**Hand-over after the visit to the hire company**

They hire out machines to contractors who gut buildings from the inside, and they want a tracked, remote controlled demolition machine with an electric-hydraulic drive. It has to break walls and floors where a person shouldn't stand. Their customers are hard on equipment, and their own fitters repair it in a small depot. They would take about 150 a year.

What they asked for:

- It drives through a doorway with 700 mm clear width, at 1.8 km/h or more on the flat.
- It is in the 500 kg class: 500 kg without a tool, 541 kg with their breaker. Old floors and goods lifts set this.
- The chisel point reaches 2.6 m from the axis on which the arm turns. The arm turns through at least 220° in all.
- Tools up to 70 kg can be held at full reach in every direction within that turn.
- Their breaker stays: 41 kg, 17 l/min, a feed force of 2.5 kN, four M12 bolts on 168 x 130 mm. Tool hoses end in ISO 16028 couplings, size 10.
- Its motor power is 5.5 kW, from a 400 V, 16 A three-phase site socket with an IEC 60309 plug.
- They keep their own operator's boxes, which send commands by RS-485 over a cable. A pressed stop button or a lost command line must halt all movement, with no restart by itself.
- It breaks concrete for a whole shift, in dust, falling rubble and splashed water.

Price: the middle of the market. They will pay for fewer breakdowns, not for refinement.

We would build it in our own plate, welding and turning shop. The volume won't pay for press tools, and large weldments must share the gantry mill, so each should need only one set-up there.

**Design reasoning**

**A narrow machine with a long arm**

The door and the reach pull against each other. A 70 kg tool at full reach moves the centre of mass to an estimated 454 mm from the slew axis, while a machine for a 700 mm door can stand only about 300 mm either side of it. I work with estimated masses: first arm section 30 kg, second 39, third 20, tool holder and links 17.

The load cases are the 70 kg tool held level at full stretch, the breaker's 2.5 kN feed, and the tracks' full pull.

**Standing wider than the door**

A counterweight is the simple answer. To bring 639 kg back from 454 to 298 mm takes about 143 kg at 400 mm behind the axis, and that only reaches the point of balance. The mass limit rules it out.

Instead, a stabiliser beam at each end holds two flat legs that slide out 330 mm by hand. Their runners then stand from about 557 to 625 mm off the centreline, outside the 454 mm. A bar through a notch locks each leg, and a linch pin keeps the bar in.

With the arm over a corner on a level floor, about 60% of the weight, 3.8 kN, stands on one leg. At the notch 49.5 mm of height remains in 20 mm plate: 3.8 kN x 314 mm / 8,170 mm³ = 146 MPa, which S355 carries as a steady load. An uneven floor, the stress peak at the notch's corners and fatigue under the breaker's blows are still to be worked out.

Each stabiliser has one 50 mm cylinder. With the arm forward the front one carries about 5.6 kN at 418 mm, or 2.3 kN m. At 175 bar the cylinder gives 34.4 kN on an 87 mm lever, 3.0 kN m. Load-holding valves keep it there.

**Where the power pack goes**

Low in the frame it would help stability, but the space between the tracks is 300 mm wide and about 140 mm high, and the 5.5 kW motor's flange alone is 250 mm across. So motor, pump, valves, tank and cooler stand on the slewing deck.

Only eight 12 mm hoses, for tracks and stabilisers, then go down through a 76 mm hole in the middle; the cable of the leg and stabiliser switches, not in the model yet, must join them. They twist, so welded dogs limit the turn to 245° and no rotary joint is needed.

**Three arm sections**

Two sections of 594 and 1,078 mm would put the chisel at 2.46 m, which is short. A third of 500 mm brings it to 2.96 m and lets the tool work at more angles.

| Joint | Needed with 70 kg | Given at 175 bar, worst lever |
|---|---|---|
| First | about 2.8 kN m | 50.5 kN x 83 mm = 4.2 kN m |
| Second | about 2.0 kN m | 34.4 kN x 83 mm = 2.8 kN m |
| Third | about 0.6 kN m | 34.4 kN x 59 mm = 2.0 kN m |
| Tool tilt | under 0.3 kN m | 13.4 kN x 44 mm = 0.6 kN m |

With the breaker pressing across the third section, that section's cylinder must pull against 2.5 kN x 545 mm = 1.4 kN m. It pulls with 22.0 kN, which at the very end of its stroke gives only 1.3 kN m. The second section's cylinder pulls no harder: folded right back it gives 1.8 kN m, where pressing down with both outer sections level asks about 2.7.

The ends of the strokes are the stops. The operator steers by sight, so the arm has no encoders.

The second and third pivots turn on 35 mm pins of hardened 42CrMo4 in greased bronze bushes. A joint force of 36 kN puts 18 kN on each 30 mm bush: 17 MPa of pressure, and about 92 MPa of bending in the pin.

**Slewing and driving**

The slew ring has 85 teeth and the pinion 19. A 100 cm³ motor behind a 120 bar relief valve is rated at 650 N m on the deck. On a 5° slope the stretched arm asks 2.85 kN m x sin 5° = 250 N m. The motor's 250 N m brake holds about 1.1 kN m through the gears.

Each track has a 125 cm³ hub motor. At 323°/s and 650 mm a turn it drives at 2.1 km/h, and the pair uses 13.5 l/min. The peak torque of 295 N m on a 103.5 mm radius puts twice 2.85 kN on the idler, so the recoil spring is preloaded to 6 kN and doesn't give under drive.

**Oil, heat and the site socket**

The load-sensing pump is a 14 cm³ one with its stroke stop set to 12.5 cm³. At 1,440 rpm that gives 18.0 l/min, and 17.1 after a usual 5% of leakage; a 12 cm³ pump would leave 16.4, too little for the breaker. At 175 bar it needs 34.8 N m before losses, and the motor gives 36, so a torque limiter shortens the stroke before the motor is overloaded. At an assumed 85% efficiency, 5.5 kW gives 17 l/min up to 165 bar. Nothing is left over, but a larger motor would exceed the 5.5 kW.

The tank holds only about 9 litres of oil, so a 3 kW cooler has to carry the heat. At 500 m³/h the air warms by 18 K. It enters through five openings in the underside of the rear wall, 30,700 mm² in all, away from falling dust, and goes on over the motor.

**Plates, and the few pieces that aren't**

At 150 a year, laser-cut plate welded in jigs needs no press tools. Flat structural plates are S355, tightly bent ones and the tank's S235, and the control box's thin sheets DC01. Pin seats are reamed or bored in line after welding, because welding pulls them out of line. The deck's ring seat and motor hole are milled in one set-up, which fixes the gear mesh.

The rear wall takes the knocks when the machine backs into a sill. Its faceted, hollow shape would need many welds, so it is a sand casting in ductile iron, 8 mm thick with 2° of draft. Cylinders, motors, pump, valves, slew ring, rubber tracks and electrical modules are bought.

**Hoses, cables and the stop chain**

The hoses for the tool and the third section loop round the foot, climb the first section through a guide and end at couplings and unions on the second. The tilt hoses run inside the second section, out of the rubble. The supply cable hangs from a swinging arm above the rear wall, clear of the tracks.

The stop buttons open a two-channel safety relay. It drops the pump's contactor and the valve coils, and waits for a new start. A watchdog on the valve driver board opens the same chain if the command line is lost.

**Building and repairing it**

The order is frame, running gear, stabilisers, tracks, slew ring and deck, then tank, cooler, valves and power pack. The arm is pinned on from its foot outward; guards and control box come last. The power pack comes out sideways as a unit after four nuts and its hoses and cables, but the control box above it has to come off first: there is 10 mm of room, and the mounts' studs need more. A grease gun tensions each track through a hole in its beam. Two hooks carry the breaker while its four bolts are out.

**Check against the brief**

- Doorway, 700 mm: met, with the deck straight. It is 600 mm over the metal and about 635 over the widest hose loop. That loop can snag on a door frame. As it carries the pump's pressure, it must be rerouted inside the deck's edge, with the other hoses that bulge past it.
- Mass, 500 kg without a tool: missed. The estimate is 569 kg, and 610 with the breaker. 69 kg must come out, spread over the whole machine, and the tipping and the feed must then be worked out again.
- Speed, 1.8 km/h: met, 2.1.
- Reach, 2.6 m: met, 2.96 m.
- Turn, 220°: met, 245°.
- 70 kg all round: met by calculation with both stabilisers down and all four legs out; a tilt test must confirm it. With the legs in, the machine can tip over its side, and with the stabilisers up a stretched arm tips it forward; only the operator prevents that. Switches on legs, stabilisers, slew and arm must block slewing until all four legs are out and both stabilisers press on the floor, and allow raised stabilisers only with the deck straight and the arm drawn in.
- Breaker bolts and couplings: met, with four M12 on 168 x 130 mm and ISO 16028 size 10.
- Breaker flow, 17 l/min: not shown. The 17.1 hangs on the assumed leakage, and lasts only up to 165 bar. So the breaker's working pressure must be checked, and then the flow tested; if it falls short below 165 bar, the pump's stroke stop must be opened further. Above that the 5.5 kW is the limit, and the hire company would have to accept less flow.
- Feed, 2.5 kN: missed at full reach, and near the two stroke ends named above. Pressing down over the side with the breaker upright, 2.46 m out, the machine starts to lift at about 5.98 kN x 0.96 m / 3.08 m = 1.9 kN. Against a wall, 2.5 kN needs a friction of 0.42 under the runners, and 0.47 once the machine is down to 541 kg; whether steel grips that well on wet concrete is to be tested. Stronger cylinders or ballast add mass, so I ask the hire company where they need full feed.
- Supply, 5.5 kW at 16 A: met when running, as the motor draws 11.7 A. It starts directly, and that inrush is to be tested on site fuses.
- Their operator's boxes: the socket and an RS-485 receiver are there, to be tested with their boxes.
- Stop, lost command and restart: provided for, to be tested.
- A full shift of breaking: oil temperature to be tested.
- Dust, rubble and water: not yet met. The joints are sealed and the stabilisers' cylinders shielded, but the deck needs a hood, for which only the mounting points are there. It has to be designed, and its mass saved elsewhere.
- One set-up on the gantry mill: met for the frame, which has only its ring seat to mill, and for the deck's ring seat and motor hole, which are cut together. For the pin bores of the deck's lugs, the arm sections and the stabilisers the set-ups have yet to be planned.
- Fewer breakdowns: open. The strength sums above are static, so the fatigue life of the arm's and stabilisers' welds has to be calculated before release.
- Price: not costed.

I have yet to draw these changes into the model that follows; its release waits for the switches, the hoses, the hood, the mass, the missing strength and fatigue sums and the hire company's answer on the feed.

design.py (build123d, millimetres) builds the pieces and their assembly, and ends with product, the parts list, where each made piece names the folder of its shop programs. Its other words: bodies: what moves as one, the first standing still; joins: how the copies of a body hold; joints: a tree, each at 0 in the pose drawn; flexible: thin and springy; stops: copies that meet at the end of a range; loops: pins that close a linkage; couples: gears, screws, belts and cables; cables: drawn only; order: each copy with the way it comes from, and how far; show: about six seconds of the product at work; digs: goes into the ground; yearly: how many are made in a year; spec: the ratings, loads, sizes and flows of such a product; drives: what moves each axis; tools: tool points with their payload. Part 1 of 6:

FILE: design.py
"""Tracked electro-hydraulic demolition robot, 500 kg class, with its hood off."""

import math
from functools import cache

from build123d import *


# Undercarriage: x forward, y left, z up, the slew axis at x = y = 0
TRACK_Y, TRACK_W, TRACK_PITCH, TRACK_LINKS = 226, 132, 50, 35
WHEEL_Z, WHEEL_R, CARCASS_R, TREAD_R, GUIDE_R = 135, 100, 118, 135, 86
SPROCKET_X, SPROCKET_TEETH, SPROCKET_T, SPROCKET_PCD = -322, 13, 15, 148
WHEELBASE = (TRACK_LINKS - SPROCKET_TEETH) * TRACK_PITCH / 2
IDLER_X, IDLER_T, IDLER_HUB_D, IDLER_HUB_W = SPROCKET_X + WHEELBASE, 20, 60, 66
ROLLER_XS, ROLLER_R, ROLLER_W = (-129, 100), 56, 108
ROLLER_WAIST, ROLLER_BORE = 32, 25  # the idler recoils into the waist
ROLLER_Z = WHEEL_Z - WHEEL_R + ROLLER_R
BEARING_BORE, BEARING_D, BEARING_W = 20, 42, 12  # 6004-2RS
BEARING_SEAT, BEARING_JOURNAL, SPACER_L = BEARING_D - 0.02, BEARING_BORE + 0.01, 8  # N7 and k5
BEAM_W, BEAM_T, BEAM_TOP, BEAM_LOW, BEAM_REAR = 136, 6, 212, 98, -195
BEAM_IN = BEAM_W / 2 - BEAM_T
BEAM_HOLES, RAIL_XS, RAIL_Z, RAIL_W, RAIL_T = ((-138, 182), (106, 182)), (185, 245, 305), 111, 20, 15
FORK_W, FORK_T, FORK_X, BRIDGE_T, SHOE_T, TENSION_Z, RIB_X, RIB_T = 98, 8, 112, 12, 12, 174, -92, 10
RECOIL, SPRING_D, SPRING_WIRE, SPRING_L, SPRING_COILS = 18, 60, 11.5, 124, 8  # the preload, 6 kN, is above the 5.7 kN that the motor can put on the idler
BAND_R, BAND_W, BAND_T, BAND_ENDS = 84, 45, 6, (190, 100)  # the stiffener round a travel motor
FRAME_Y, FRAME_T, FRAME_LOW, FRAME_TOP, TOP_T = TRACK_Y - BEAM_W / 2, 8, 108, 256, 12
FRAME_IN, FRAME_STEP = FRAME_Y - FRAME_T, 88  # the sides end so far from the wheels' middle, 12 inside the track's loop
FRAME_CHEEK_T, FRAME_CHEEK_LOW = 6, 200  # above them the frame stands 10 clear of the track's edge
TRAVEL_BODY_D, TRAVEL_PCD, HUB_D, HUB_FACE = 100, 130, 124, 64

# Stabilisers: x outward and z up from the pivot
PIVOT_XS, PIVOT_Z, FRONT_DROP = (-250, 175), 125, -3
LEG_BASE, LEG_EYE, LEG_Y, LEG_T, BULKHEAD_X, BULKHEAD_T = (-10, 101), (235, 58), 62, 8, -45, 12
LEG_LUG_T, PIVOT_LOCK, PIVOT_HEAD_D, PIVOT_HEAD_T, LEG_EYE_W, STUB_SCREW = 15, 21, 58, 5, 30, 60
EAR_Y, BASE_LUG_T, EAR_T = LEG_EYE_W / 2 + 1, 12, 10
LEG_LUG_YS, LEG_TUBE_Y = (26, 68), 42  # each tube of a stabiliser turns between two lugs
LEG_SCREW = 159, 40
LEG_NOSE_X, LEG_KNEES, LEG_BOX_ENDS = 36, ((200, -10), (150, 20)), (-50, -31)  # floor and roof of a leg's closed box: their bends, and their heights on the beam's back
PIVOT_NIPPLE_LEAN = -55  # the elbow nipples look down and outward, past the travel motors
BLADE_AT, BLADE_LEAN, BLADE_Y, BLADE_T = (387, 117), 30, 298, 8
BOX_BACK, BOX_TOP, BOX_LOW, BOX_Y, CLEVIS_X, CLEVIS_T = -84, 30, -70, 222, -66, 10
CLEVIS_HOLE, CLEVIS_BAR, CLEVIS_D, CLEVIS_PLAY = (262, 0), (278, -56), 20, 0.5
CLEVIS_TAIL_D, CLEVIS_TAIL_L, LINCH_HOLE_D, LINCH_GAP = 16, 14, 5, 5
# Extension legs, two side by side in each beam: x outward along the leg from the clevis bar, y up
EXTENSION_XS, EXTENSION_YS, EXTENSION_T, EXTENSION_OUT, EXTENSION_SLOPE, EXTENSION_PLAY = (-499, -10.5), (-6, 60), 20, 330, 2, 0.4
LANES, GUIDE_Y, GUIDE_T, TOE_L, TOE_LOW, EXTENSION_STOP_X = {-1: -55.5, 1: -27.5}, 126, 8, 39, -24, -487
SOLE_X, SOLE_L, SOLE_W, SOLE_T, RUNNER_X, RUNNER_D = -37, 68, 54, 12, -13, 16  # a runner lies close behind the blade's lip, and below it at every height of the jacked machine
CLEVIS_PULL, LINCH_PULL, LINCH_OPEN = 95, 60, 150
SHIELD_TOP, SHIELD_T, SHIELD_SCREWS = 40, 3, (55, 125)

# Slew ring and its pinion
SLEW, SLEW_RANGE = -80, 245
MODULE, RING_TEETH, PINION_TEETH, PINION_W, PINION_BORE, PINION_THIN, KEY_W, KEY_DEPTH = 3, 85, 19, 26, 25, 0.2, 8, 3.3
SEAT_DEPTH, SEAT_W, SEAT_PLAY = 2, 34, 0.05  # the ring's two seats are milled after welding, and their rims centre it
FRAME_Z, FIXTURE_HOLES = FRAME_TOP + TOP_T, [(x, y) for x in (-175, 140) for y in (-135, 135)]
RING_BALL_Z, RING_OUT_H = 29, 32
RING_Z, RING_H, RING_RACE, RING_R, RING_IN_BOLTS, RING_OUT_BOLTS = FRAME_Z - SEAT_DEPTH, 40, 155, 179, 143, 167
PINION_R, PINION_ANGLE = MODULE * (RING_TEETH - PINION_TEETH) / 2, 225
HOSE_HOLE_D, DOG_R, DOG_D, DOG_L, MESH_NIPPLE = 76, 200, 28, 30, (-128, 0)
SAE_A_PILOT, SAE_A_PILOT_L, SAE_A_BOLTS = 82.55, 6.35, 106.4  # SAE J744 size A
MOTOR_SEAT_D, SLEW_MOTOR_H = SAE_A_PILOT + 0.03, 180

# Deck: x toward the arm, y left, z from the floor
DECK_LOW, DECK_T, DECK_REAR, DECK_FRONT, DECK_Y_REAR, DECK_Y_FRONT = 313, 15, -460, 330, 300, 286
DECK_Z = DECK_LOW + DECK_T
GUARD_Y, GUARD_T, GUARD_TOPS, GUARD_BOLTS, RELIEF_BOLTS = (138, 290), 6, (508, 554), ((310, 165), (310, 262)), ((228, 408), (168, 408))
FOOT_LUG_Y, FOOT_LUG_T, FOOT_LUG_TOP, FOOT_LUG_REAR = 80, 15, 500, 145
TAIL_X, TAIL_TOP, TIE_X, TIE_T = 35, 422, (60, 140), 20  # the lugs run on over the slew ring
WALL_T, WALL_DEPTH, WALL_LOW, WALL_TOP, WALL_DRAFT, WALL_VENTS = 8, 96, 301, 792, 2, range(-208, 209, 104)
WALL_THREAD, WALL_HOLE_DEPTH, WALL_PAD_H = 26, 30, 36
WALL_BOLTS, PERCH_BOLTS, UPSTAND_T, AIR_BAFFLE_T = [(y, z) for y in (-277, 277) for z in (352, 432)], [(-35, 766), (35, 766)], 8, 1.5
WALL_X, PERCH_X, PERCH_HALF, PERCH_LOW, UPSTAND_TOP = DECK_REAR - AIR_BAFFLE_T, DECK_REAR + UPSTAND_T, 52, 748, 358
PERCH_TOP, PERCH_T, SWIVEL_X, SWIVEL_D, SWIVEL_BORE, SWIVEL_SEAT, SWIVEL_H = 800, 5, -355, 70, 54, 14, 22
CABLE_ARM_SWING, CABLE_ARM_T, CABLE_ARM_BOLTS, PLUG_AT = -9, 10, ((64, 28), (80, 44)), (375, -10, -350)
SWING_DOG_R, SWING_DOG_D, SWING_DOG_L, SWING_DOG_ANGLE = 60, 20, 14, 118
TANK_X, TANK_Y, TANK_SHOULDER, TANK_TOP, TANK_T, TANK_BASE_T = (-442, -345), (-286, 36), (-258, 615), 705, 3, 6
TANK_BOLTS, FILTER_AT, FILTER_EARS, FILTER_EAR_T, FILTER_SEAT_T, FILTER_L = [(-332, y) for y in (-262, -110, -27)], (-394, -185), 52, 7, 10, 200
SUCTION_AT, STUB_L, TAIL_THREAD, TAIL_L, TANK_BOSS_L = (-16, 385), 20, 27, 60, 14
BAFFLE_Y, BAFFLE_ZS, BAFFLE_TAB = -140, (380, 695), (480, 690)
TANK_PORTS = {"Sight glass": (-62, 640), "Temperature switch": (-62, 375), "Drain union": (-100, 420), "Drain plug": (-230, 352)}
MOTOR_AT, MOTOR_H, MOUNT_H, MOUNT_STUDS = (-40, 170), 112, 25, (12, 25)  # IEC 112 B35
MOTOR_FEET = [(x, y) for x in (-70, -210) for y in (-95, 95)]
MOTOR_Z = DECK_Z + MOUNT_H + MOTOR_H
BUFFER_AT, BUFFER_H, BUFFER_SQUEEZE = (48, 0), 30, 0.5  # under the bell housing, it carries the overhung pump
IEC_FLANGE_D, IEC_PCD, IEC_SPIGOT, IEC_SHAFT, BELL_L, PUMP_SHAFT = 250, 215, 180, 28, 120, 19  # IEC 60072 FF215
MOTOR_SHAFT_L, SPIDER_L, COUPLING_HUB_L = 60, 18, 30  # the jaw coupling, size 24
COOLER_X, COOLER_TOP, COOLER_PORT_Y, COOLER_INLET_Z, COOLER_BOLTS = (-442, -406), 576, 77, 362, ((-374, 110), (-374, 250))
FAN_AT, FAN_D, FAN_T, PLENUM_HALF, PLENUM_T, FAN_LEAD_Z = (158, 466), 200, 68, 102, 8, 120
FAN_EARS = [(y, z) for y in (-92, 92) for z in (-92, 92)]
DUCT_X, DUCT_Y, DUCT_SCREWS = (-442, -386), 288, (380, 520)
BANK_AT, BANK_SECTIONS, BANK_PITCH, BANK_H = (-160, -172), 10, 26, 95
BANK_BOLTS = [(x, y) for x in (-150, 150) for y in (-28, 28)]
VALVE_AT, VALVE_POST_Y, VALVE_SCREWS, POST_T = (112, 528), -98, (-22, 22), 8
STOP_AT, STOP_POST_Y, STOP_A, STOP_SCREWS = (138, 457), -197, 58, ((-17, -17), (17, 17))
ACCUMULATOR_AT, ACCUMULATOR_R, BLOCK_SCREWS = (168, -238, 380), 46, ((122, 366), (122, 394))

# Control box
CASE_X, CASE_BACK, CASE_FACE, CASE_LOW, CASE_TOP, CASE_T, CASE_RIM = (-449, 22), 100, 271, 632, 782, 2, 16
CASE_LEAN, STAND_XS, STAND_Y, STAND_W, STAND_T, STAND_SCREWS = 12, (-332, -107), 40, 36, 10, ((-10, 212), (10, 212))
CASE_FLOOR, MODULE_PLATE_T = CASE_LOW + CASE_T, 6
MODULE_Z = CASE_FLOOR + MODULE_PLATE_T
CASE_BROW = CASE_FACE - (CASE_TOP - CASE_LOW) * math.tan(math.radians(CASE_LEAN))
GASKET_T, LID_RISE, PANE_T, LID_TAB_W, LID_HOOK_L, LOCK_L, RIVET_HEAD_T = 3, 2, 5, 30, 14, 28, 1.5  # the lid squeezes the foam by a third
BOX_EARTH, LID_EARTH, DECK_EARTH = (-262, 762), (-315, 132), (-280, 28)  # a weld stud on each
EARTH_BLOCK, EARTH_POLES, EARTH_ENTRY_Z = (-266, 21, 56, 38), 4, 18  # on the rail: place along it, width, length, height
# On the face: along the box, and up the slope from its lower edge
METER_AT, SWITCH_AT, SOCKET_AT = (-28, 76), (-160, 102), (-296, 42)
LOCKS_AT, TOGGLES_AT, LAMPS_AT = ((-44, 122), (-398, 122)), ((-296, 78), (-296, 114)), [(-324, h) for h in (48, 72, 96, 120)]
GLANDS_AT, MAINS_GLAND_AT, EARTH_GLAND_AT = ((2, 135), (2, 236), (2, 185), (-42, 238), (-368, 236)), (-262, 696), (-266, 660)
DIN_Y, DIN_W, DIN_H = 169, 35, 7.5  # top-hat rail TH35, EN 60715
DIN_XS, DIN_SCREWS = ((-276, -110), (-108, -18)), ((-250, -122), (-58, -28))
# On the rail: place along it, width, length, height, height of the terminals, poles
MODULES = {"Contactor": (-232, 45, 77, 95, 62, 4), "Safety relay": (-197.5, 22.5, 99, 114, 84, 4), "Circuit breaker": (-158, 54, 85, 68, 44, 3),
           "Phase monitor": (-121, 17.5, 90, 66, 44, 3), "Power supply": (-87, 40, 125, 113.5, 84, 5), "Main breaker": (-39.5, 45, 89, 78, 56, 3)}
SWITCH_BLOCK_A, SWITCH_BLOCK_L = 43, 49
BOARD_AT, BOARD_L, BOARD_W, BOARD_T, BOARD_RISE, COVER_RISE, COVER_T = (-357, 160), 150, 84, 1.6, 55, 35, 1.5
COVER_POSTS = [(x, y) for x in (-70, 70) for y in (-37, 10)]
BOARD_HOLES = COVER_POSTS + [(-70, 37), (70, 37)]
COIL_PLUGS, BOARD_PLUGS = [(x, 33) for x in (-39, -4, 31)], {"supply": (59, 33), "stop": (-61, 33), "operator": (-65, 22), "panel": (65, 22)}

# Arm: each section has x toward the next joint and z up; angles rise from the section before
FOOT, FIRST_L, SECOND_L, THIRD_L = (335, 415), 594, 1078, 500
FIRST_ANGLE, SECOND_ANGLE, THIRD_ANGLE, TOOL_ANGLE = 137, -141.5, -35, -8
FIRST_BASE, FIRST_EYE = (115, 385), (649, 85)  # the first cylinder, from the deck to the first section
SECOND_BASE, SECOND_EYE = (-57, -81), (205, -56)
THIRD_BASE, THIRD_EYE = (441, -62), (84, -100)
TILT_BASE, ROCKER_AT, LINK_L, HOLDER_LUG = (30, 100), (410, 0), 135, (0, 90)
ARM_T, WEB_T, CHEEK_T, LINK_T, RING_T, PIN_RING_D = 6, 5, 12, 10, 6, 48
ARM_Y, SECOND_Y, FOOT_Y, FLARE = 49, 50, 70, (110, 250)
FIRST_FRONT, FIRST_BACK, FIRST_NOSE, NOSE_NIPPLE = -48, 45, ((628, -48), (668, 45)), -23
SECOND_TOP, SECOND_LOW, SECOND_FLOOR, THIRD_HALF = 67, -33, -24, 32
SECOND_CROWN = ((66, 50), (120, SECOND_TOP), (930, SECOND_TOP), (985, 52))
MAIN_PIN, MAIN_BUSH, MAIN_TUBE_D, PIN_HEAD_D, PIN_FLAT, CAP_T = 35, (39, 30), 60, 50, 20, 8
PIN, BUSH, TUBE_D, LEG_PIN, EYE_W, LUG_Y, KNEE_W = 25, (28, 25), 44, 20, 85, 44, 68
LINK_Y, PUSH_LINK_T = 56, 20  # rockers and holder stand clear of the welds round the wrist tubes
PIN_PLAY, TUBE_PLAY, END_PLAY, LOCK_WASHER_T = 0.06, 0.3, 0.8, 2.5
CLIP_RIM, CLIP_FLAT, FLAG_T = 5.5, 1.5, 5  # the head of a circlipped pin and its flat, from the shank
FLAG_ANGLES = {FIRST_BASE: 180, FIRST_EYE: 180, SECOND_BASE: 20, SECOND_EYE: 180, THIRD_BASE: 180, LEG_EYE: 180, (LINK_L, 0): 180}  # the others point along x
BUSH_OVERSIZE = 0.06  # a wrapped bush over its H7 seat
CIRCLIPS = {20: (1.2, 19, 1.3), 25: (1.2, 23.9, 1.3), 70: (2.5, 67, 2.65)}  # DIN 471: thickness, groove diameter, groove width
CANOPY_X, CANOPY_Y, CANOPY_T, BRACKET_X, BRACKET_T = (745, 925), 112, 4, 755, 6
BRACKET_FOOT = -30, -5
COUPLINGS_AT, RETURN_AT = [(-88, z) for z in (42, 14, -17, -52)], (86, -8)
CLAMP_PADS, CLAMP_SCREWS, CLAMP_HALF_T, CLAMP_T, CLAMP_COVER_T = ((292, 22), (505, -18)), (-24, 24), 10, 28, 3
HOSE_SLOT = ((256, -41), 13), ((392, -40), 12)  # the middle and radius of its ends; a crimped hose end passes it
TWIN_CLAMP_X, TWIN_CLAMP_L, TWIN_CLAMP_H, TWIN_CLAMP_Y = 900, 30, 26, 14  # on the second section's floor
HOSE_GUIDE_AT, HOSE_GUIDE, HOSE_GUIDE_D, HOSE_GUIDE_R = (380, 52), (66, 88), 8, 16  # on the first section
HOLDER_X, HOLDER_T, HOLDER_HALF, TOOL_Z, TOOL_FLANGE_T, HOOK_W, HOOK_TOP = 60, 12, (102, 88), 45, 18, 22, 70
TOOL_BOLTS = [(y, TOOL_Z + z) for y in (-84, 84) for z in (-65, 65)]
BREAKER_L, CHISEL_D, CHISEL_OUT, BLOW = 330, 36, 150, 15

# Cylinders: bore, rod, length closed, stroke. The ends of their strokes are the stops of the joints
LEG_RAM, FIRST_RAM, SECOND_RAM, THIRD_RAM, TILT_RAM = (50, 25, 243, 70), (70, 35, 505, 350), (50, 30, 455, 322), (50, 30, 524, 230), (40, 25, 298, 180)
BAR, PUMP_CC, PUMP_STOP_CC, MOTOR_RPM, PORT_PITCH = 175, 14, 12.5, 1440, 28  # the pump's stroke stop leaves the breaker 17 l/min after leakage

TRAVEL_MOTOR = "orbital hub motor 125 cm3 with spring brake and counterbalance valve, 175 bar"
SLEW_RING = "four-point ball slewing ring 358 x 49, sealed, with grease nipple, internal gear m3 z85"
SLEW_MOTOR = "orbital hydraulic motor 100 cm3 with spring brake 250 N m and its release valve, SAE A, 25 mm keyed shaft"
MOTOR = "induction motor IEC 112 B35, 5.5 kW, 1440 rpm, 400 V 11.7 A, with thermal switch"
PUMP = f"load-sensing axial piston pump {PUMP_CC} cm3, stroke stop set to {PUMP_STOP_CC} cm3, torque limiter set to 36 N m, SAE A, {BAR} bar"
STOP = "emergency stop station 58 x 58, 32 mm head, 2 NC"
LINCH_PIN = "linch pin DIN 11023 4.5 x 42 with its over-centre spring ring"
BREAKER = "hydraulic breaker 41 kg, 17 l/min, with moil point"

HEX_HEADS = {6: (10, 4), 8: (13, 5.3), 10: (16, 6.4), 12: (18, 7.5)}  # ISO 4017: across flats, height
# Grease nipples DIN 71412, M6: thread, its length, the head's bead; hexagon across flats and high
GREASE_NIPPLE_D, GREASE_NIPPLE_DEEP, GREASE_NIPPLE_HEAD = 6, 5.5, 6.5
STRAIGHT_NIPPLE, ELBOW_NIPPLE, ELBOW_NIPPLE_Z = (7, 3), (9, 12.5), 8
# Linch pin DIN 11023, 4.5 x 42: pin, head across and high, ring and its wire
LINCH_PIN_D, LINCH_PIN_L, LINCH_PIN_HEAD, LINCH_PIN_TALL, LINCH_PIN_RING, LINCH_PIN_WIRE = 4.5, 42, 8.5, 8, 45, 2
# An earth point: the washer over the weld stud's flange; the ring terminal's ring, barrel and sleeve, and how far the wire's insulation goes into this
EARTH_WASHER_T, LUG_T, LUG_BARREL, LUG_SLEEVE, LUG_SLEEVE_XS, LUG_ENTRY = 1.6, 1, 5.6, 7.5, (11, 24), 7
X, Y, Z = Vector(1, 0, 0), Vector(0, 1, 0), Vector(0, 0, 1)
STANDING, RIGHT_THROUGH = (Align.CENTER, Align.CENTER, Align.MIN), 1500


# Sketches and features that many pieces share

def polar(radius, angle, about=(0, 0)):
    return about[0] + radius * math.cos(math.radians(angle)), about[1] + radius * math.sin(math.radians(angle))


def bolt_circle(radius, count, first=0, about=(0, 0)):
    return [polar(radius, first + 360 * k / count, about) for k in range(count)]


def turned_by(point, angle, about=(0, 0)):
    return polar(math.hypot(*point), math.degrees(math.atan2(point[1], point[0])) + angle, about)


def heading(a, b):
    return math.degrees(math.atan2(b[1] - a[1], b[0] - a[0]))


def lobe(centre, radius):
    """In an outline: the edge wraps round this centre."""
    return *centre, 0, radius


def outline(*corners):
    """A face through corners (x, y), rounded corners (x, y, radius) and lobes."""
    nodes = [(Vector(*c[:2]), *(*c[2:], 0, 0)[:2]) for c in corners]
    if sum(a[0].cross(b[0]).Z for a, b in zip(nodes, nodes[1:] + nodes[:1])) < 0:
        nodes.reverse()
    runs = []
    for (a, _, ra), (b, _, rb) in zip(nodes, nodes[1:] + nodes[:1]):
        out = (b - a).normalized().rotate(Axis.Z, -90 - math.degrees(math.asin((rb - ra) / (b - a).length)))
        runs.append([a + out * ra, b + out * rb, out.rotate(Axis.Z, 90)])
    edges = []
    for k, (_, radius, wrap) in enumerate(nodes):
        before, after = runs[k - 1], runs[k]
        setback = radius * math.tan(math.radians(before[2].get_angle(after[2])) / 2)
        before[1], after[0] = before[1] - before[2] * setback, after[0] + after[2] * setback
        if radius or wrap:
            edges.append(Edge.make_tangent_arc(before[1], before[2], after[0]))
    face = Face(Wire(edges + [Edge.make_line(a, b) for a, b, _ in runs]))
    return face if face.normal_at().Z > 0 else -face


def oblong(xs, ys, radius=0):
    return outline((xs[0], ys[0], radius), (xs[1], ys[0], radius), (xs[1], ys[1], radius), (xs[0], ys[1], radius))


def mirrored(*half):
    """The corners of an outline that is symmetric about y, from those of its right half."""
    return *half, *[(-c[0], *c[1:]) for c in reversed(half)]


def bent(thickness, radius, *points):
    """The section of a bent plate: points follow one face, the metal lies to their left, radius is the inner one."""
    line = [Vector(*p) for p in points]
    lefts = [(b - a).normalized().rotate(Axis.Z, 90) for a, b in zip(line, line[1:])]
    near, far = [], []
    for point, a, b in zip(line, lefts[:1] + lefts, lefts + lefts[-1:]):
        turn, other = a.cross(b).Z, point + (a + b) * (thickness / (1 + a.dot(b)))
        near.append((point.X, point.Y, (radius + thickness * (turn > 0)) * (abs(turn) > 1e-9)))
        far.append((other.X, other.Y, (radius + thickness * (turn < 0)) * (abs(turn) > 1e-9)))
    return outline(*near, *reversed(far))


def plate(face, thickness, plane=Plane.XY, mode=Mode.ADD):
    extrude(plane * face, thickness, dir=plane.z_dir, mode=mode)


def through(face, plane=Plane.XY, mode=Mode.SUBTRACT):
    """Cuts a window right through the piece, or with Mode.INTERSECT trims the piece to the face."""
    plate(face, 2 * RIGHT_THROUGH, plane.offset(-RIGHT_THROUGH), mode)


def drill(d, *points, plane=Plane.XY, depth=None):
    with Locations(*[plane.location * Pos(*p) for p in points]):
        Hole(d / 2, depth or RIGHT_THROUGH)


def spin(*profile, plane=Plane.XY, mode=Mode.ADD):
    """Revolves a half section (radius, height) about the plane's normal."""
    revolve(plane * (Plane.XZ * outline(*profile)), Axis(plane.origin, plane.z_dir), mode=mode)


def boss(d, span, *points, plane=Plane.XY, mode=Mode.ADD):
    with Locations(*[plane.location * Pos(*p, span[0]) for p in points or [(0, 0)]]):
        Cylinder(d / 2, span[1] - span[0], align=STANDING, mode=mode)


def hexagon(flats, span, *points, plane=Plane.XY, mode=Mode.ADD):
    for point in points or [(0, 0)]:
        plate(outline(*bolt_circle(flats / math.sqrt(3), 6, 0, point)), span[1] - span[0], plane.offset(span[0]), mode)


def block(xs, ys, zs, radius=0, mode=Mode.ADD):
    plate(oblong(xs, ys, radius), zs[1] - zs[0], Plane.XY.offset(zs[0]), mode)


def sleeve(bore, d, length, edge=1):
    """A tube from z = 0 with all four edges chamfered."""
    a, b = bore / 2, d / 2
    spin((a + edge, 0), (b - edge, 0), (b, edge), (b, length - edge), (b - edge, length), (a + edge, length), (a, length - edge), (a, edge))


def nipple(point, way):
    """The hexagon and head of a grease nipple, rooted in what it stands on."""
    seat = Plane(origin=point, z_dir=way)
    hexagon(7, (0, 3), plane=seat)
    spin((0, -5.5), (GREASE_NIPPLE_D / 2, -5.5), (GREASE_NIPPLE_D / 2, 3), (2.45, 4.4), (2.45, 5.8), (3.25, 6.8), (3.25, 7.9), (1.6, 10.5), (0, 10.5), plane=seat)


def gear_outline(teeth, tip, root, thin, first=0):
    """Involute teeth between two radii, each thinner than half a pitch by thin."""
    pitch = MODULE * teeth / 2
    base = pitch * math.cos(math.radians(20))
    involute = lambda r: math.tan(math.acos(min(base / r, 1))) - math.acos(min(base / r, 1))
    half = lambda r: math.degrees((math.pi * MODULE / 2 - thin) / (2 * pitch) + involute(pitch) - involute(r))
    start = max(base, root)
    flank = [start, start + (tip - start) * 0.4, tip]
    edges = []
    for k in range(teeth):
        middle = first + 360 * k / teeth
        for hand in (-1, 1):
            edges.append(Edge.make_three_point_arc(*[polar(r, middle + hand * half(r)) for r in flank]))
            if start > root:
                edges.append(Edge.make_line(polar(root, middle + hand * half(start)), polar(start, middle + hand * half(start))))
        edges.append(Edge.make_three_point_arc(*[polar(tip, middle + hand * half(tip)) for hand in (-1, 0, 1)]))
        edges.append(Edge.make_three_point_arc(*[polar(root, middle + a) for a in (half(start), 180 / teeth, 360 / teeth - half(start))]))
    return Face(Wire(edges))


# Centre frame and track beams

def leg_places(point):
    """Where a point of the rear and of the front stabiliser's mount lies in the side view of the frame."""
    return [(x + way * point[0], PIVOT_Z + point[1]) for x, way in zip(PIVOT_XS, (-1, 1))]


@cache
def make_frame_side():
    with BuildPart() as side:
        plate(outline(lobe((SPROCKET_X, WHEEL_Z), FRAME_STEP), (-200, FRAME_LOW - 12, 10), (-170, FRAME_LOW, 20), (135, FRAME_LOW, 10), (200, 195, 20), (200, WHEEL_Z + FRAME_STEP, 8)), FRAME_T)
        drill(TRAVEL_BODY_D + 0.5, (SPROCKET_X, WHEEL_Z))
        drill(9, *bolt_circle(TRAVEL_PCD / 2, 6, 30, (SPROCKET_X, WHEEL_Z)))
        drill(LEG_PIN + 4, *leg_places(LEG_BASE))  # the reamer and the cylinder pins go in here
    return side.part


@cache
def make_frame_cheek():
    rear, front = leg_places(LEG_BASE)
    with BuildPart() as cheek:  # laps the inside of a frame side, and carries the top
        plate(outline(lobe(rear, 24), (rear[0] + 35, FRAME_CHEEK_LOW), (front[0] + 33, FRAME_CHEEK_LOW, 10), (front[0] + 33, FRAME_TOP, 10), (rear[0] - 24, FRAME_TOP, 15)), FRAME_CHEEK_T)
        drill(LEG_PIN + 4, rear, front)
    return cheek.part


def band_legs():
    """For the upper and the lower end of a motor band: its hand, the angle at which it leaves the curve, and its straight length."""
    tips = [(PIVOT_XS[0] - BULKHEAD_X - SPROCKET_X, z - WHEEL_Z) for z in BAND_ENDS]
    return [(hand, heading((0, 0), tip) + hand * math.degrees(math.acos(BAND_R / math.hypot(*tip))), math.sqrt(math.hypot(*tip) ** 2 - BAND_R ** 2))
            for hand, tip in zip((1, -1), tips)]


@cache
def make_motor_band():
    (_, upper, _), (_, lower, _), wall = *band_legs(), (BAND_R - BAND_T, BAND_R)
    with BuildPart() as band:  # takes the track's pull from the frame side to the bulkhead
        revolve(Rot(0, 0, upper) * (Plane.XZ * oblong(wall, (0, BAND_W))), Axis.Z, 360 - upper + lower)
        for hand, angle, length in band_legs():
            plate(Rot(0, 0, angle) * oblong(wall, sorted((0, -hand * length))), BAND_W)
    return band.part


@cache
def make_frame_bulkhead():
    step = FRAME_IN - FRAME_CHEEK_T
    with BuildPart() as bulkhead:
        plate(outline(*mirrored((FRAME_IN, FRAME_LOW - 12), (FRAME_IN, FRAME_CHEEK_LOW), (step, FRAME_CHEEK_LOW), (step, FRAME_TOP))), BULKHEAD_T)
        through(oblong((-24, 24), (125, 195), 15))  # for the stabiliser's hoses
        drill(44, (-114, 158), (114, 158))  # for the travel motors' hoses
    return bulkhead.part


@cache
def make_frame_floor():
    rear, front = (x for x, _ in leg_places((BULKHEAD_X - BULKHEAD_T, 0)))
    with BuildPart() as floor:
        plate(oblong((rear, front), (-FRAME_IN, FRAME_IN)), BEAM_T)
        through(oblong((rear + 60, front - 60), (-95, 95), 40))  # hand hole
    return floor.part


def ring_seat(radius, z):
    """Mills the seat of a slew ring, from z up."""
    spin((radius - SEAT_W, z), (radius + SEAT_PLAY, z), (radius + SEAT_PLAY, z + SEAT_DEPTH), (radius - SEAT_W, z + SEAT_DEPTH), mode=Mode.SUBTRACT)


def frame_top_blank():
    with BuildPart() as top:
        plate(oblong((-222, 162), (-FRAME_IN, FRAME_IN), 12), TOP_T)
        drill(HOSE_HOLE_D, (0, 0))
        drill(10, *bolt_circle(RING_IN_BOLTS, 12, 15))
        drill(8.5, *FIXTURE_HOLES)
    return top.part


@cache
def make_frame_top():
    with BuildPart() as top:
        add(frame_top_blank())
        ring_seat(RING_RACE, TOP_T - SEAT_DEPTH)
    return top.part


@cache
def make_pivot_lug():
    with BuildPart() as lug:
        plate(outline(lobe((0, 0), 30), (BULKHEAD_X, 48), (BULKHEAD_X, -29)), LEG_LUG_T)
        drill(PIN, (0, 0))
        drill(6, (-PIVOT_LOCK, 0))
    return lug.part


@cache
def make_base_lug():
    with BuildPart() as lug:  # takes the stabiliser cylinder's thrust to the bulkhead
        plate(outline(lobe(LEG_BASE, TUBE_D / 2), (BULKHEAD_X, LEG_BASE[1] + 26), (BULKHEAD_X, LEG_BASE[1] - 19)), BASE_LUG_T)
        drill(LEG_PIN, LEG_BASE)
    return lug.part


@cache
def make_cylinder_stub():
    with BuildPart() as stub:
        sleeve(LEG_PIN, TUBE_D, FRAME_IN - FRAME_CHEEK_T - EAR_Y - BASE_LUG_T)
        drill(8, (0, STUB_SCREW), plane=Plane.XZ.offset(TUBE_D / 2), depth=TUBE_D / 2 - 4)  # locking screw
    return stub.part


@cache
def make_slew_dog():
    with BuildPart() as dog:
        boss(DOG_D, (0, DOG_L))
    return dog.part


@cache
def make_swing_dog():
    with BuildPart() as dog:
        boss(SWING_DOG_D, (0, SWING_DOG_L))
    return dog.part


def grommet(thickness):
    """Lines a hose hole in a plate that lies from z = 0 down."""
    seat = HOSE_HOLE_D / 2
    with BuildPart() as liner:
        spin((seat - 3, 2.5, 1.5), (seat + 3, 2.5, 1), (seat + 3, 0), (seat, 0), (seat, -thickness), (seat + 0.8, -thickness), (seat - 1, -thickness - 3), (seat - 3, -thickness - 3))
    return liner.part


@cache
def make_frame_grommet():
    return grommet(TOP_T)


@cache
def make_deck_grommet():
    return grommet(DECK_T)


@cache
def make_track_beam():
    half, ear, (rear, front) = BEAM_W / 2, ROLLER_Z - 19, ROLLER_XS
    with BuildPart() as beam:
        plate(bent(BEAM_T, 8, (half, ear), (half, BEAM_TOP), (-half, BEAM_TOP), (-half, ear)), 530, Plane.YZ.offset(BEAM_REAR))
        through(outline((BEAM_REAR, 230), (BEAM_REAR, 128, 10), (rear - 17, ear, 12), (rear + 17, ear, 12), (rear + 42, BEAM_LOW, 15),
                        (front - 40, BEAM_LOW, 15), (front - 16, ear, 12), (front + 16, ear, 12), (front + 40, BEAM_LOW, 15),
                        (318, BEAM_LOW, 12), (321, 160, 30), (305, 187, 20), (278, 197), (278, 230)), Plane.XZ, Mode.INTERSECT)
        through(oblong((130, 340), (-28, 28), 10))  # the idler rises through the top
        drill(22, *BEAM_HOLES, plane=Plane.XZ)
        drill(11, *[(x, ROLLER_Z) for x in ROLLER_XS], plane=Plane.XZ)
        drill(9, *[(x, RAIL_Z) for x in RAIL_XS], plane=Plane.XZ)
    return beam.part


@cache
def make_beam_rib():
    top = BEAM_TOP - BEAM_T
    with BuildPart() as rib:
        plate(outline(*mirrored((BEAM_IN, 142), (BEAM_IN, top - 9), (BEAM_IN - 9, top))), RIB_T)
        drill(11, (0, TENSION_Z))
    return rib.part


@cache
def make_recoil_stop():
    top, half = BEAM_TOP - BEAM_T, SPRING_D / 2 + 4
    with BuildPart() as stop:  # the fork's bridge meets it before the idler meets the front roller
        plate(outline((half, FORK_NECK + 3, 3), (BEAM_IN, FORK_NECK + 3), (BEAM_IN, top - 9), (BEAM_IN - 9, top), (half, top)), RIB_T)
    return stop.part


# Running gear

@cache
def make_idler_rail():
    with BuildPart() as rail:
        plate(oblong((RAIL_XS[0] - 15, RAIL_XS[-1] + 12), (-RAIL_W / 2, RAIL_W / 2), 2), RAIL_T)
        drill(8, *[(x, RAIL_T / 2) for x in RAIL_XS], plane=Plane.XZ)
    return rail.part


FORK_LOW, FORK_NECK, FORK_TOP = RAIL_Z + RAIL_T / 2, 155, BEAM_TOP - BEAM_T - 0.5


@cache
def make_fork_side():
    root, tip = FORK_X + BRIDGE_T, IDLER_X + 40
    with BuildPart() as side:
        plate(outline((root, FORK_TOP), (root, FORK_NECK), (154, FORK_NECK, 10), (174, FORK_LOW, 5), (tip, FORK_LOW, 5), (tip, FORK_TOP, 5)), FORK_T)
        drill(11, (IDLER_X, WHEEL_Z))
    return side.part


@cache
def make_fork_bridge():
    with BuildPart() as bridge:
        plate(oblong((-FORK_W / 2, FORK_W / 2), (FORK_NECK, FORK_TOP)), BRIDGE_T)
        drill(11, (0, TENSION_Z))
    return bridge.part


@cache
def make_fork_shoe():
    with BuildPart() as shoe:  # guides the fork between the flanks of the track beam
        plate(oblong((134, IDLER_X + 34), (FORK_NECK + 6, FORK_NECK + 31), 4), SHOE_T)
    return shoe.part


ADJUSTER_L, ADJUSTER_THREAD = FORK_X - RIB_X - RIB_T, 18


@cache
def make_track_adjuster():
    outer, core, pitch, collar = SPRING_D / 2, SPRING_D / 2 - SPRING_WIRE, SPRING_L / SPRING_COILS, SPRING_L + 8
    turns = [8 + (pitch - SPRING_WIRE) / 2 + pitch * k for k in range(SPRING_COILS)]
    coils = [corner for z in turns for corner in ((core, z), (outer, z, 5), (outer, z + SPRING_WIRE, 5), (core, z + SPRING_WIRE))]
    with BuildPart() as adjuster:  # a recoil spring behind a grease cylinder, whose nipple lies behind the front hole of the track beam
        spin((0, 0), (outer, 0), (outer, 8), (core, 8), *coils, (core, collar), (outer, collar), (outer, collar + 8), (20, collar + 8), (20, ADJUSTER_L), (0, ADJUSTER_L))
        nipple((0, 20, ADJUSTER_L - 8), Y)
        for z in (0, ADJUSTER_L):
            drill(10, (0, 0), plane=Plane.XY.offset(z), depth=ADJUSTER_THREAD)
    return adjuster.part


@cache
def make_idler_disc():
    with BuildPart() as disc:
        boss(2 * WHEEL_R, (0, IDLER_T))
        drill(IDLER_HUB_D + TUBE_PLAY, (0, 0))
    return disc.part


def bearing_seats(width, bore=None):
    """Bores a wheel from z = 0 to width for a bearing at each end; a narrow bore between them is relieved for the inner rings."""
    seat, edge = BEARING_SEAT / 2, 0.5
    half = [(seat + edge, 0), (seat, edge), (seat, BEARING_W), (seat - 3, BEARING_W)]
    if bore:
        half += [(seat - 3, BEARING_W + 2), (bore / 2, BEARING_W + 2)]
    spin((0, 0), *half, *[(r, width - z) for r, z in reversed(half)], (0, width), mode=Mode.SUBTRACT)


@cache
def make_idler_hub():
    with BuildPart() as hub:
        boss(IDLER_HUB_D, (0, IDLER_HUB_W))
        chamfer(hub.edges().filter_by(GeomType.CIRCLE), 1)
        bearing_seats(IDLER_HUB_W)
    return hub.part


@cache
def make_roller():
    flange, waist = 27, ROLLER_WAIST / 2
    half = [(ROLLER_R - 2, 0), (ROLLER_R, 2), (ROLLER_R, flange), (waist, flange)]
    with BuildPart() as roller:
        spin((0, 0), *half, *[(r, ROLLER_W - z) for r, z in reversed(half)], (0, ROLLER_W))
        bearing_seats(ROLLER_W, ROLLER_BORE)
    return roller.part


def axle(length):
    seat, journal = SPACER_L + BEARING_W, BEARING_JOURNAL / 2
    half = [(journal - 1, 0), (journal, 1), (journal, seat), (ROLLER_BORE / 2 - 0.75, seat)]
    with BuildPart() as shaft:
        spin((0, 0), *half, *[(r, length - z) for r, z in reversed(half)], (0, length))
        for z in (0, length):
            drill(10, (0, 0), plane=Plane.XY.offset(z), depth=22)
    return shaft.part


@cache
def make_roller_axle():
    return axle(ROLLER_W + 2 * SPACER_L)


@cache
def make_idler_axle():
    return axle(IDLER_HUB_W + 2 * SPACER_L)


@cache
def make_axle_spacer():
    with BuildPart() as spacer:  # holds a bearing's inner ring to the axle's shoulder
        sleeve(BEARING_BORE + 0.2, 26, SPACER_L, 0.4)
    return spacer.part


@cache
def make_sprocket():
    with BuildPart() as sprocket:
        boss(2 * WHEEL_R + 26, (0, SPROCKET_T))
        drill(42, *bolt_circle(WHEEL_R + 19.5, SPROCKET_TEETH, 90 + 180 / SPROCKET_TEETH))  # gullets for the track's steel bars
        drill(HUB_D + 0.4, (0, 0))
        drill(9, *bolt_circle(SPROCKET_PCD / 2, 6))
    return sprocket.part


def on_track(links):
    """The place so many pitches round the track from the sprocket's top, going rearward: y points out of the loop."""
    bend, run = SPROCKET_TEETH / 2, TRACK_LINKS / 2
    far, left = divmod(links % TRACK_LINKS, run)
    here = Rot(0, 0, 180 * left / bend) if left < bend else Pos((left - bend) * TRACK_PITCH, 0) * Rot(0, 0, 180)
    return Pos(WHEELBASE, 0) * Rot(0, 0, 180) * here if far else here


@cache
def make_rubber_track():
    half = TRACK_W / 2
    section = outline(*[(r, z) for z, r in mirrored((half, WHEEL_R + 1), (half, WHEEL_R + 9), (half - 26, CARCASS_R))][::-1], (WHEEL_R, half - 8), (WHEEL_R, 8 - half))
    with BuildPart() as lug:
        plate(outline((WHEEL_R + 5, 5), (TREAD_R, 7), (TREAD_R, 44), (CARCASS_R + 3, half - 3), (WHEEL_R + 5, half - 1)), 36, Plane.YZ.offset(-18))
        through(outline(*mirrored((18, WHEEL_R), (17, CARCASS_R), (12, TREAD_R))), mode=Mode.INTERSECT)
    with BuildPart() as guide:
        plate(outline((GUIDE_R, 14), (WHEEL_R + 3, 11), (WHEEL_R + 3, 25), (GUIDE_R, 21)), 18, Plane.YZ.offset(-9))
    with BuildPart() as track:
        for end in (Location(), Pos(WHEELBASE, 0) * Rot(0, 0, 180)):
            revolve(end * (Plane.YZ * section), Axis(end.position, Z), 180)
            extrude(end * (Plane.YZ * section), WHEELBASE, dir=Plane(end).x_dir)
        other = Rot(0, 180, 0)
        add([on_track(k + shift) * hand * lug.part for k in range(TRACK_LINKS) for shift, hand in ((0.25, Location()), (0.75, other))])
        add([on_track(k + 0.5) * hand * guide.part for k in range(TRACK_LINKS) for hand in (Location(), other)])
        with Locations(*[on_track(k) * Pos(0, WHEEL_R + 4) for k in range(TRACK_LINKS)]):
            Box(36, 21, SPROCKET_T + 3, mode=Mode.SUBTRACT)  # pockets for the sprocket's teeth
    return track.part


COVER_SCREWS, TRAVEL_PORTS, TRAVEL_END = bolt_circle(40, 4, 67.5), (-22, 22), -BEAM_W / 2 - 62


@cache
def make_travel_motor_case():
    seat = -BEAM_W / 2
    with BuildPart() as case:  # z points outward from the middle of the track
        spin((0, TRAVEL_END), (TRAVEL_BODY_D / 2, TRAVEL_END, 6), (TRAVEL_BODY_D / 2, seat), (76, seat), (76, seat + 12), (40, seat + 12), (40, 40), (0, 40))
        drill(8, *bolt_circle(TRAVEL_PCD / 2, 6, 30))
        hexagon(19, (TRAVEL_END - 16, TRAVEL_END), *[(x, 0) for x in TRAVEL_PORTS])  # banjos, G 1/4
    return case.part


@cache
def make_travel_motor_hub():
    back, seat, rim = 12.5 - BEAM_W / 2, -SPROCKET_T / 2, HUB_D / 2
    with BuildPart() as hub:
        spin((40.05, back), (rim, back), (rim, seat - 11), (83, seat - 11), (83, seat), (rim, seat), (rim, HUB_FACE + 2, 3), (55, HUB_FACE + 2),
             (55, HUB_FACE - 2), (0, HUB_FACE - 2), (0, 40.5), (40.05, 40.5))
        drill(8, *bolt_circle(SPROCKET_PCD / 2, 6))
        drill(6, *COVER_SCREWS, plane=Plane.XY.offset(HUB_FACE - 2), depth=12)
    return hub.part


@cache
def make_travel_motor_cover():
    with BuildPart() as cover:
        boss(108, (HUB_FACE - 2, HUB_FACE + 1))
        plate(outline(*[(*polar(38 if k % 2 else 52, 22.5 + 45 * k), 12) for k in range(8)]), 2, Plane.XY.offset(HUB_FACE + 1))
        boss(20, (HUB_FACE + 3, HUB_FACE + 4))
        spin((48.5, HUB_FACE), (52.5, HUB_FACE), (52.5, HUB_FACE + 3, 1), (48.5, HUB_FACE + 3, 1))
        boss(11, (HUB_FACE - 0.5, HUB_FACE + 3), *COVER_SCREWS, mode=Mode.SUBTRACT)
        drill(6.6, *COVER_SCREWS)
    return cover.part


# Stabilisers: the beam's pieces have x out of the blade's face and z up its slope

def on_blade(out, up):
    return turned_by((out, up), BLADE_LEAN, BLADE_AT)


LEG_TOP = on_blade(-54, BOX_TOP)[1]
LEG_FLOOR = on_blade(BOX_BACK, LEG_BOX_ENDS[0]), LEG_KNEES[0], (LEG_NOSE_X - 2, -22)  # the upper faces, from the beam to the pivot
LEG_ROOF = on_blade(BOX_BACK, LEG_BOX_ENDS[1]), LEG_KNEES[1], (LEG_NOSE_X, LEG_KNEES[1][1]), (LEG_NOSE_X, -21.45)


@cache
def make_leg_side():
    with BuildPart() as side:
        plate(outline(lobe((0, 0), 32), (200, -18, 80), on_blade(BOX_BACK, BOX_LOW + 12), on_blade(BOX_BACK, BOX_TOP), on_blade(-54, BOX_TOP), (226, LEG_TOP, 10), (150, 52, 60)), LEG_T)
        drill(TUBE_D + TUBE_PLAY, (0, 0))
        drill(36 + TUBE_PLAY, LEG_EYE)
        drill(8, LEG_SCREW)
    return side.part


@cache
def make_leg_top():
    with BuildPart() as top:
        plate(oblong((232, on_blade(-64, BOX_TOP)[0]), (LEG_T - LEG_Y, LEG_Y - LEG_T)), WEB_T)
        through(oblong((220, LEG_EYE[0] + 20), (-9, 9), 8))  # for the grease gun
    return top.part


@cache
def make_leg_floor():
    half, slope = LEG_Y - LEG_T, heading(LEG_FLOOR[2], LEG_FLOOR[1])
    x, z = polar(18, slope, LEG_FLOOR[2])
    with BuildPart() as floor:
        plate(bent(WEB_T, 10, *LEG_FLOOR), 2 * half, Plane.XZ.offset(-half))
        drill(8, (0, 0), plane=Plane((x, 0, z), Y, Z.rotate(Axis.Y, -slope)), depth=2 * WEB_T)  # vents and drains the box
    return floor.part


@cache
def make_leg_roof():
    half = LEG_Y - LEG_T
    with BuildPart() as roof:  # under the cylinder it closes the leg to a box, which takes the twist of work over the side
        plate(bent(WEB_T, 10, *LEG_ROOF), 2 * half, Plane.XZ.offset(-half))
    return roof.part


@cache
def make_leg_tube():
    with BuildPart() as tube:
        sleeve(BUSH[0], TUBE_D, BUSH[1])
    return tube.part


@cache
def make_leg_boss():
    with BuildPart() as eye:
        sleeve(LEG_PIN, 36, LEG_Y + 3 - EAR_Y - EAR_T)
    return eye.part


@cache
def make_leg_ear():
    heel = polar(56, heading(LEG_ROOF[1], LEG_ROOF[0]), LEG_ROOF[1])
    with BuildPart() as ear:  # stands on the leg's roof, and takes the rod's thrust to the beam
        plate(outline(lobe(LEG_EYE, 22), heel, LEG_ROOF[0], on_blade(BOX_BACK, BOX_TOP - 12)), EAR_T)
        drill(LEG_PIN, LEG_EYE)
    return ear.part


@cache
def make_blade():
    lip = (0, BOX_LOW - 6)
    with BuildPart() as blade:
        plate(bent(BLADE_T, 10, polar(36, -72, lip), lip, (0, 35)), 2 * BLADE_Y, Plane.XZ.offset(-BLADE_Y))
        for hand in (-1, 1):
            through(outline((hand * (BLADE_Y + 1), -55), (hand * (BLADE_Y - 11), 35.01, 14), (hand * 240, 35.01), (hand * 240, 50), (hand * (BLADE_Y + 1), 50)), Plane.YZ)
        drill(CLEVIS_D + CLEVIS_PLAY, *mirrored(CLEVIS_HOLE, CLEVIS_BAR), plane=Plane.YZ)
    return blade.part

@cache
def make_blade_box():
    with BuildPart() as box:
        plate(bent(WEB_T, 6, (-BLADE_T, BOX_TOP), (BOX_BACK, BOX_TOP), (BOX_BACK, BOX_LOW), (-BLADE_T, BOX_LOW)), 2 * BOX_Y, Plane.XZ.offset(-BOX_Y))
        drill(14, *[(x, hand * (CLEVIS_BAR[0] + EXTENSION_STOP_X)) for hand, x in LANES.items()], plane=Plane.XY.offset(BOX_LOW), depth=2 * WEB_T)  # for the legs' stop screws
    return box.part


def lane_window(hand, start, thickness, notch=False):
    """The window for an extension leg in a plate that stands so far toward the leg's own side; the notch lets its stop screw pass."""
    drop = lambda y: (y - CLEVIS_BAR[0]) * math.tan(math.radians(EXTENSION_SLOPE))
    low, high = (CLEVIS_BAR[1] + y for y in EXTENSION_YS)
    half, sill = EXTENSION_T / 2 + EXTENSION_PLAY, low - drop(start + thickness) - EXTENSION_PLAY
    through(oblong((LANES[hand] - half, LANES[hand] + half), (sill, high - drop(start) + EXTENSION_PLAY)))
    if notch:
        through(oblong((LANES[hand] - 6, LANES[hand] + 6), (sill - 7, sill + 7), 2))


def box_end(hand):
    with BuildPart() as end:
        plate(outline((-BLADE_T, BOX_TOP), (BOX_BACK, BOX_TOP, 11), (BOX_BACK, BOX_LOW, 11), (-BLADE_T, BOX_LOW)), ARM_T)
        lane_window(hand, BOX_Y, ARM_T)
    return end.part


@cache
def make_blade_box_end():
    return box_end(-1)


@cache
def make_blade_box_left_end():
    return box_end(1)


LANES_MIDDLE = sum(LANES.values()) / 2


@cache
def make_extension_guide():
    with BuildPart() as guide:  # turned round, it serves the other half of the beam
        plate(oblong((2 * LANES_MIDDLE + BLADE_T + 1, -BLADE_T - 1), (BOX_LOW + WEB_T, BOX_TOP - WEB_T), 3), GUIDE_T)
        lane_window(-1, GUIDE_Y, GUIDE_T)
        lane_window(1, -GUIDE_Y - GUIDE_T, GUIDE_T, notch=True)
    return guide.part


@cache
def make_extension_leg():
    (tail, nose), (low, high), notch = EXTENSION_XS, EXTENSION_YS, (CLEVIS_D + 2 * CLEVIS_PLAY) / 2
    with BuildPart() as leg:
        plate(outline((tail, low, 5), (-EXTENSION_OUT - notch, low), (-EXTENSION_OUT - notch, notch, notch - 0.5), (-EXTENSION_OUT + notch, notch, notch - 0.5),
                      (-EXTENSION_OUT + notch, low), (nose - TOE_L, low), (nose - TOE_L, TOE_LOW), (nose, TOE_LOW), (nose, high, 20), (tail, high, 5)), EXTENSION_T)
        drill(26, *[(nose - 30 - 50 * k, (low + high) / 2) for k in range(5)])  # the first is the finger hole
        drill(6, (EXTENSION_STOP_X, EXTENSION_T / 2), plane=Plane.XZ.offset(-low), depth=16)  # for its stop screw
    return leg.part


@cache
def make_extension_sole():
    with BuildPart() as sole:
        plate(oblong((0, SOLE_L), (-SOLE_W / 2, SOLE_W / 2), 3), SOLE_T)
    return sole.part


@cache
def make_sole_runner():
    with BuildPart() as runner:  # it rolls on the floor as the beam tilts
        boss(RUNNER_D, (0, SOLE_L))
    return runner.part


@cache
def make_clevis_plate():
    root = BOX_Y + ARM_T
    with BuildPart() as clevis:
        plate(outline((root, BOX_TOP), (root, BOX_LOW), (BLADE_Y + 1, BOX_LOW - 16, 5), (BLADE_Y - 11, BOX_TOP, 18)), CLEVIS_T)
        drill(CLEVIS_D + CLEVIS_PLAY, CLEVIS_HOLE)
        drill(CLEVIS_TAIL_D + CLEVIS_PLAY, CLEVIS_BAR)
    return clevis.part


@cache
def make_clevis_bar():
    shank, tail, end = CLEVIS_D / 2, CLEVIS_TAIL_D / 2, -CLEVIS_T - CLEVIS_TAIL_L
    with BuildPart() as bar:  # it locks an extension leg, in or out; its shoulder lies on the clevis plate, and a linch pin behind the plate keeps it there
        spin((0, end), (tail - 1.5, end), (tail, end + 1.5), (tail, 0), (shank - 0.5, 0), (shank, 0.5), (shank, -CLEVIS_X - 1), (shank - 1, -CLEVIS_X), (0, -CLEVIS_X))
        drill(LINCH_HOLE_D, (0, -CLEVIS_T - LINCH_GAP), plane=Plane.YZ)
    return bar.part


@cache
def make_blade_top_bar():
    with BuildPart() as bar:
        boss(14, (0, 300))
    return bar.part


@cache
def make_towing_eye():
    with BuildPart() as eye:
        plate(outline(lobe((20, 0), 22), (0, 19), (0, -19)), FRAME_T)
        drill(26, (21, 0))
    return eye.part


@cache
def make_cylinder_shield():
    half, low, end = LEG_Y - LEG_T - 3, -38, 226
    with BuildPart() as shield:
        plate(bent(SHIELD_T, 4, (half, low), (half, SHIELD_TOP), (-half, SHIELD_TOP), (-half, low)), end, Plane.YZ)
        through(outline((0, 50), (0, 28), (33, 28, 20), (33, low, 8), (115, low, 30), (196, 20, 10), (end, 20), (end, 50)), Plane.XZ, Mode.INTERSECT)
        drill(6.6, *[(x, 0) for x in SHIELD_SCREWS])
    return shield.part


PIVOT_GRIP = LEG_LUG_YS[1] + LEG_LUG_T - LEG_LUG_YS[0]
PIVOT_FEED = LEG_LUG_T + 1 + BUSH[1] / 2  # from the head to the middle of the bush


def pivot_pin_section():
    shank, head, length = (PIN - PIN_PLAY) / 2, PIVOT_HEAD_D / 2, PIVOT_GRIP
    return [(0, -length), (shank - 1, -length), (shank, 1 - length), (shank, 0), (head, 0), (head, PIVOT_HEAD_T - 1), (head - 1, PIVOT_HEAD_T), (0, PIVOT_HEAD_T)]


@cache
def make_pivot_pin():
    head = PIVOT_HEAD_D / 2
    with BuildPart() as pin:
        spin(*pivot_pin_section())
        through(oblong((PIN_FLAT, head + 1), (-head, head)))  # it draws out past the travel motor
        drill(6.6, (-PIVOT_LOCK, 0))
        boss(GREASE_NIPPLE_D, (PIVOT_HEAD_T - 8, PIVOT_HEAD_T), mode=Mode.SUBTRACT)
        boss(GREASE_NIPPLE_D - 1, (-PIVOT_FEED - 3, 0), mode=Mode.SUBTRACT)  # grease way
        drill(3, (0, -PIVOT_FEED), plane=Plane.XZ)
    return pin.part


@cache
def make_leg_base_pin():
    shank = (LEG_PIN - PIN_PLAY) / 2
    with BuildPart() as pin:
        boss(2 * shank, (-100, 100))
        chamfer(pin.edges().filter_by(GeomType.CIRCLE), 1)
    return pin.part


def clip_pin(d, grip):
    """A headed pin along -z, with a flat for its flag and a circlip groove beyond its grip."""
    shank, head, (_, groove, width) = (d - PIN_PLAY) / 2, d / 2 + CLIP_RIM, CIRCLIPS[d]
    start, end = -grip - END_PLAY, -grip - 6
    with BuildPart() as pin:
        spin((0, end), (shank - 1, end), (shank, end + 1), (shank, start - width), (groove / 2, start - width), (groove / 2, start), (shank, start),
             (shank, 0), (head, 0), (head, FLAG_T - 1), (head - 1, FLAG_T), (0, FLAG_T))
        through(oblong((d / 2 + CLIP_FLAT, head + 1), (-head, head)))
    return pin.part


@cache
def make_pin_flag():
    with BuildPart() as flag:  # welded on beside a pin's head, it keeps the pin from turning
        plate(outline((0, -10), (8, -10, 2), (8, -4), (27, -4, 3), (27, 4, 3), (8, 4), (8, 10, 2), (0, 10)), FLAG_T)
    return flag.part


@cache
def make_leg_eye_pin():
    return clip_pin(LEG_PIN, 2 * LEG_Y + 6)


# Slew drive

PINION_AT = polar(PINION_R, PINION_ANGLE)
SLEW_MOTOR_BOLTS = bolt_circle(SAE_A_BOLTS / 2, 2, 90)
PINION_TOP, RING_TOP = RING_Z + RING_H, DECK_LOW + SEAT_DEPTH - RING_Z


@cache
def make_slew_ring_inner():
    pitch = MODULE * RING_TEETH / 2
    with BuildPart() as ring:
        spin((0, 0), (RING_RACE, 0), (RING_RACE, RING_BALL_Z - 4), (RING_RACE + 4, RING_BALL_Z), (RING_RACE, RING_BALL_Z + 4), (RING_RACE, RING_H), (0, RING_H))
        through(gear_outline(RING_TEETH, pitch + 1.25 * MODULE, pitch - 0.8 * MODULE, -0.2, SLEW + PINION_ANGLE))
        with Locations(Pos(0, 0, RING_H)), PolarLocations(RING_IN_BOLTS, 12, 15):
            CounterBoreHole(5.5, 8.75, 10.5)
    return ring.part


@cache
def make_slew_ring_outer():
    race, top = RING_RACE + 0.05, RING_TOP
    with BuildPart() as ring:
        spin((race, top - RING_OUT_H), (RING_R, top - RING_OUT_H), (RING_R, top), (race, top), (race, RING_BALL_Z + 4.05), (race + 4.05, RING_BALL_Z), (race, RING_BALL_Z - 4.05))
        nipple((RING_R, 0, RING_BALL_Z), X)
        drill(10, *bolt_circle(RING_OUT_BOLTS, 12, 15), plane=Plane.XY.offset(top), depth=22)
    return ring.part


@cache
def make_slew_pinion():
    pitch = MODULE * PINION_TEETH / 2
    with BuildPart() as pinion:
        plate(gear_outline(PINION_TEETH, pitch + MODULE, pitch - 1.25 * MODULE, PINION_THIN), PINION_W)
        drill(PINION_BORE, (0, 0))
        through(oblong((0, PINION_BORE / 2 + KEY_DEPTH), (-KEY_W / 2, KEY_W / 2)))  # DIN 6885 keyway
    return pinion.part


@cache
def make_slew_motor_case():
    with BuildPart() as case:
        plate(outline(lobe(SLEW_MOTOR_BOLTS[0], 13), lobe((-5, 0), 42), lobe(SLEW_MOTOR_BOLTS[1], 13), lobe((5, 0), 42)), 16)
        boss(SAE_A_PILOT, (-SAE_A_PILOT_L, 0))
        spin((0, 16), (40, 16), (40, 46), (43, 50), (43, 84), (0, 84))  # disc brake
        block((-38, 38), (-38, 38), (84, SLEW_MOTOR_H - 42), 14)
        boss(84, (SLEW_MOTOR_H - 42, SLEW_MOTOR_H))
        hexagon(10, (SLEW_MOTOR_H, SLEW_MOTOR_H + 5), *bolt_circle(34, 7))
        hexagon(19, (SLEW_MOTOR_H, SLEW_MOTOR_H + 14), (0, -PORT_PITCH / 2), (0, PORT_PITCH / 2))  # oil ports, G 1/4
        drill(13.5, *SLEW_MOTOR_BOLTS)
        boss(30.1, (-SAE_A_PILOT_L, 60), mode=Mode.SUBTRACT)
    return case.part


@cache
def make_slew_motor_shaft():
    shoulder = PINION_TOP - DECK_Z
    end = shoulder - PINION_W + 0.5
    with BuildPart() as shaft:
        spin((0, end), (PINION_BORE / 2 - 1, end), (PINION_BORE / 2 - 0.01, end + 1), (PINION_BORE / 2 - 0.01, shoulder), (15, shoulder), (15, 59.8), (0, 59.8))
        block((8.5, PINION_BORE / 2 + 3), (-KEY_W / 2, KEY_W / 2), (end + 2, shoulder - 2))  # its key
        boss(8, (end, end + 20), mode=Mode.SUBTRACT)
    return shaft.part


# Deck

def from_point(origin, points):
    return [(origin[0] + x, origin[1] + y) for x, y in points]


DECK_TAPER = heading((DECK_REAR, -DECK_Y_REAR), (DECK_FRONT, -DECK_Y_FRONT))
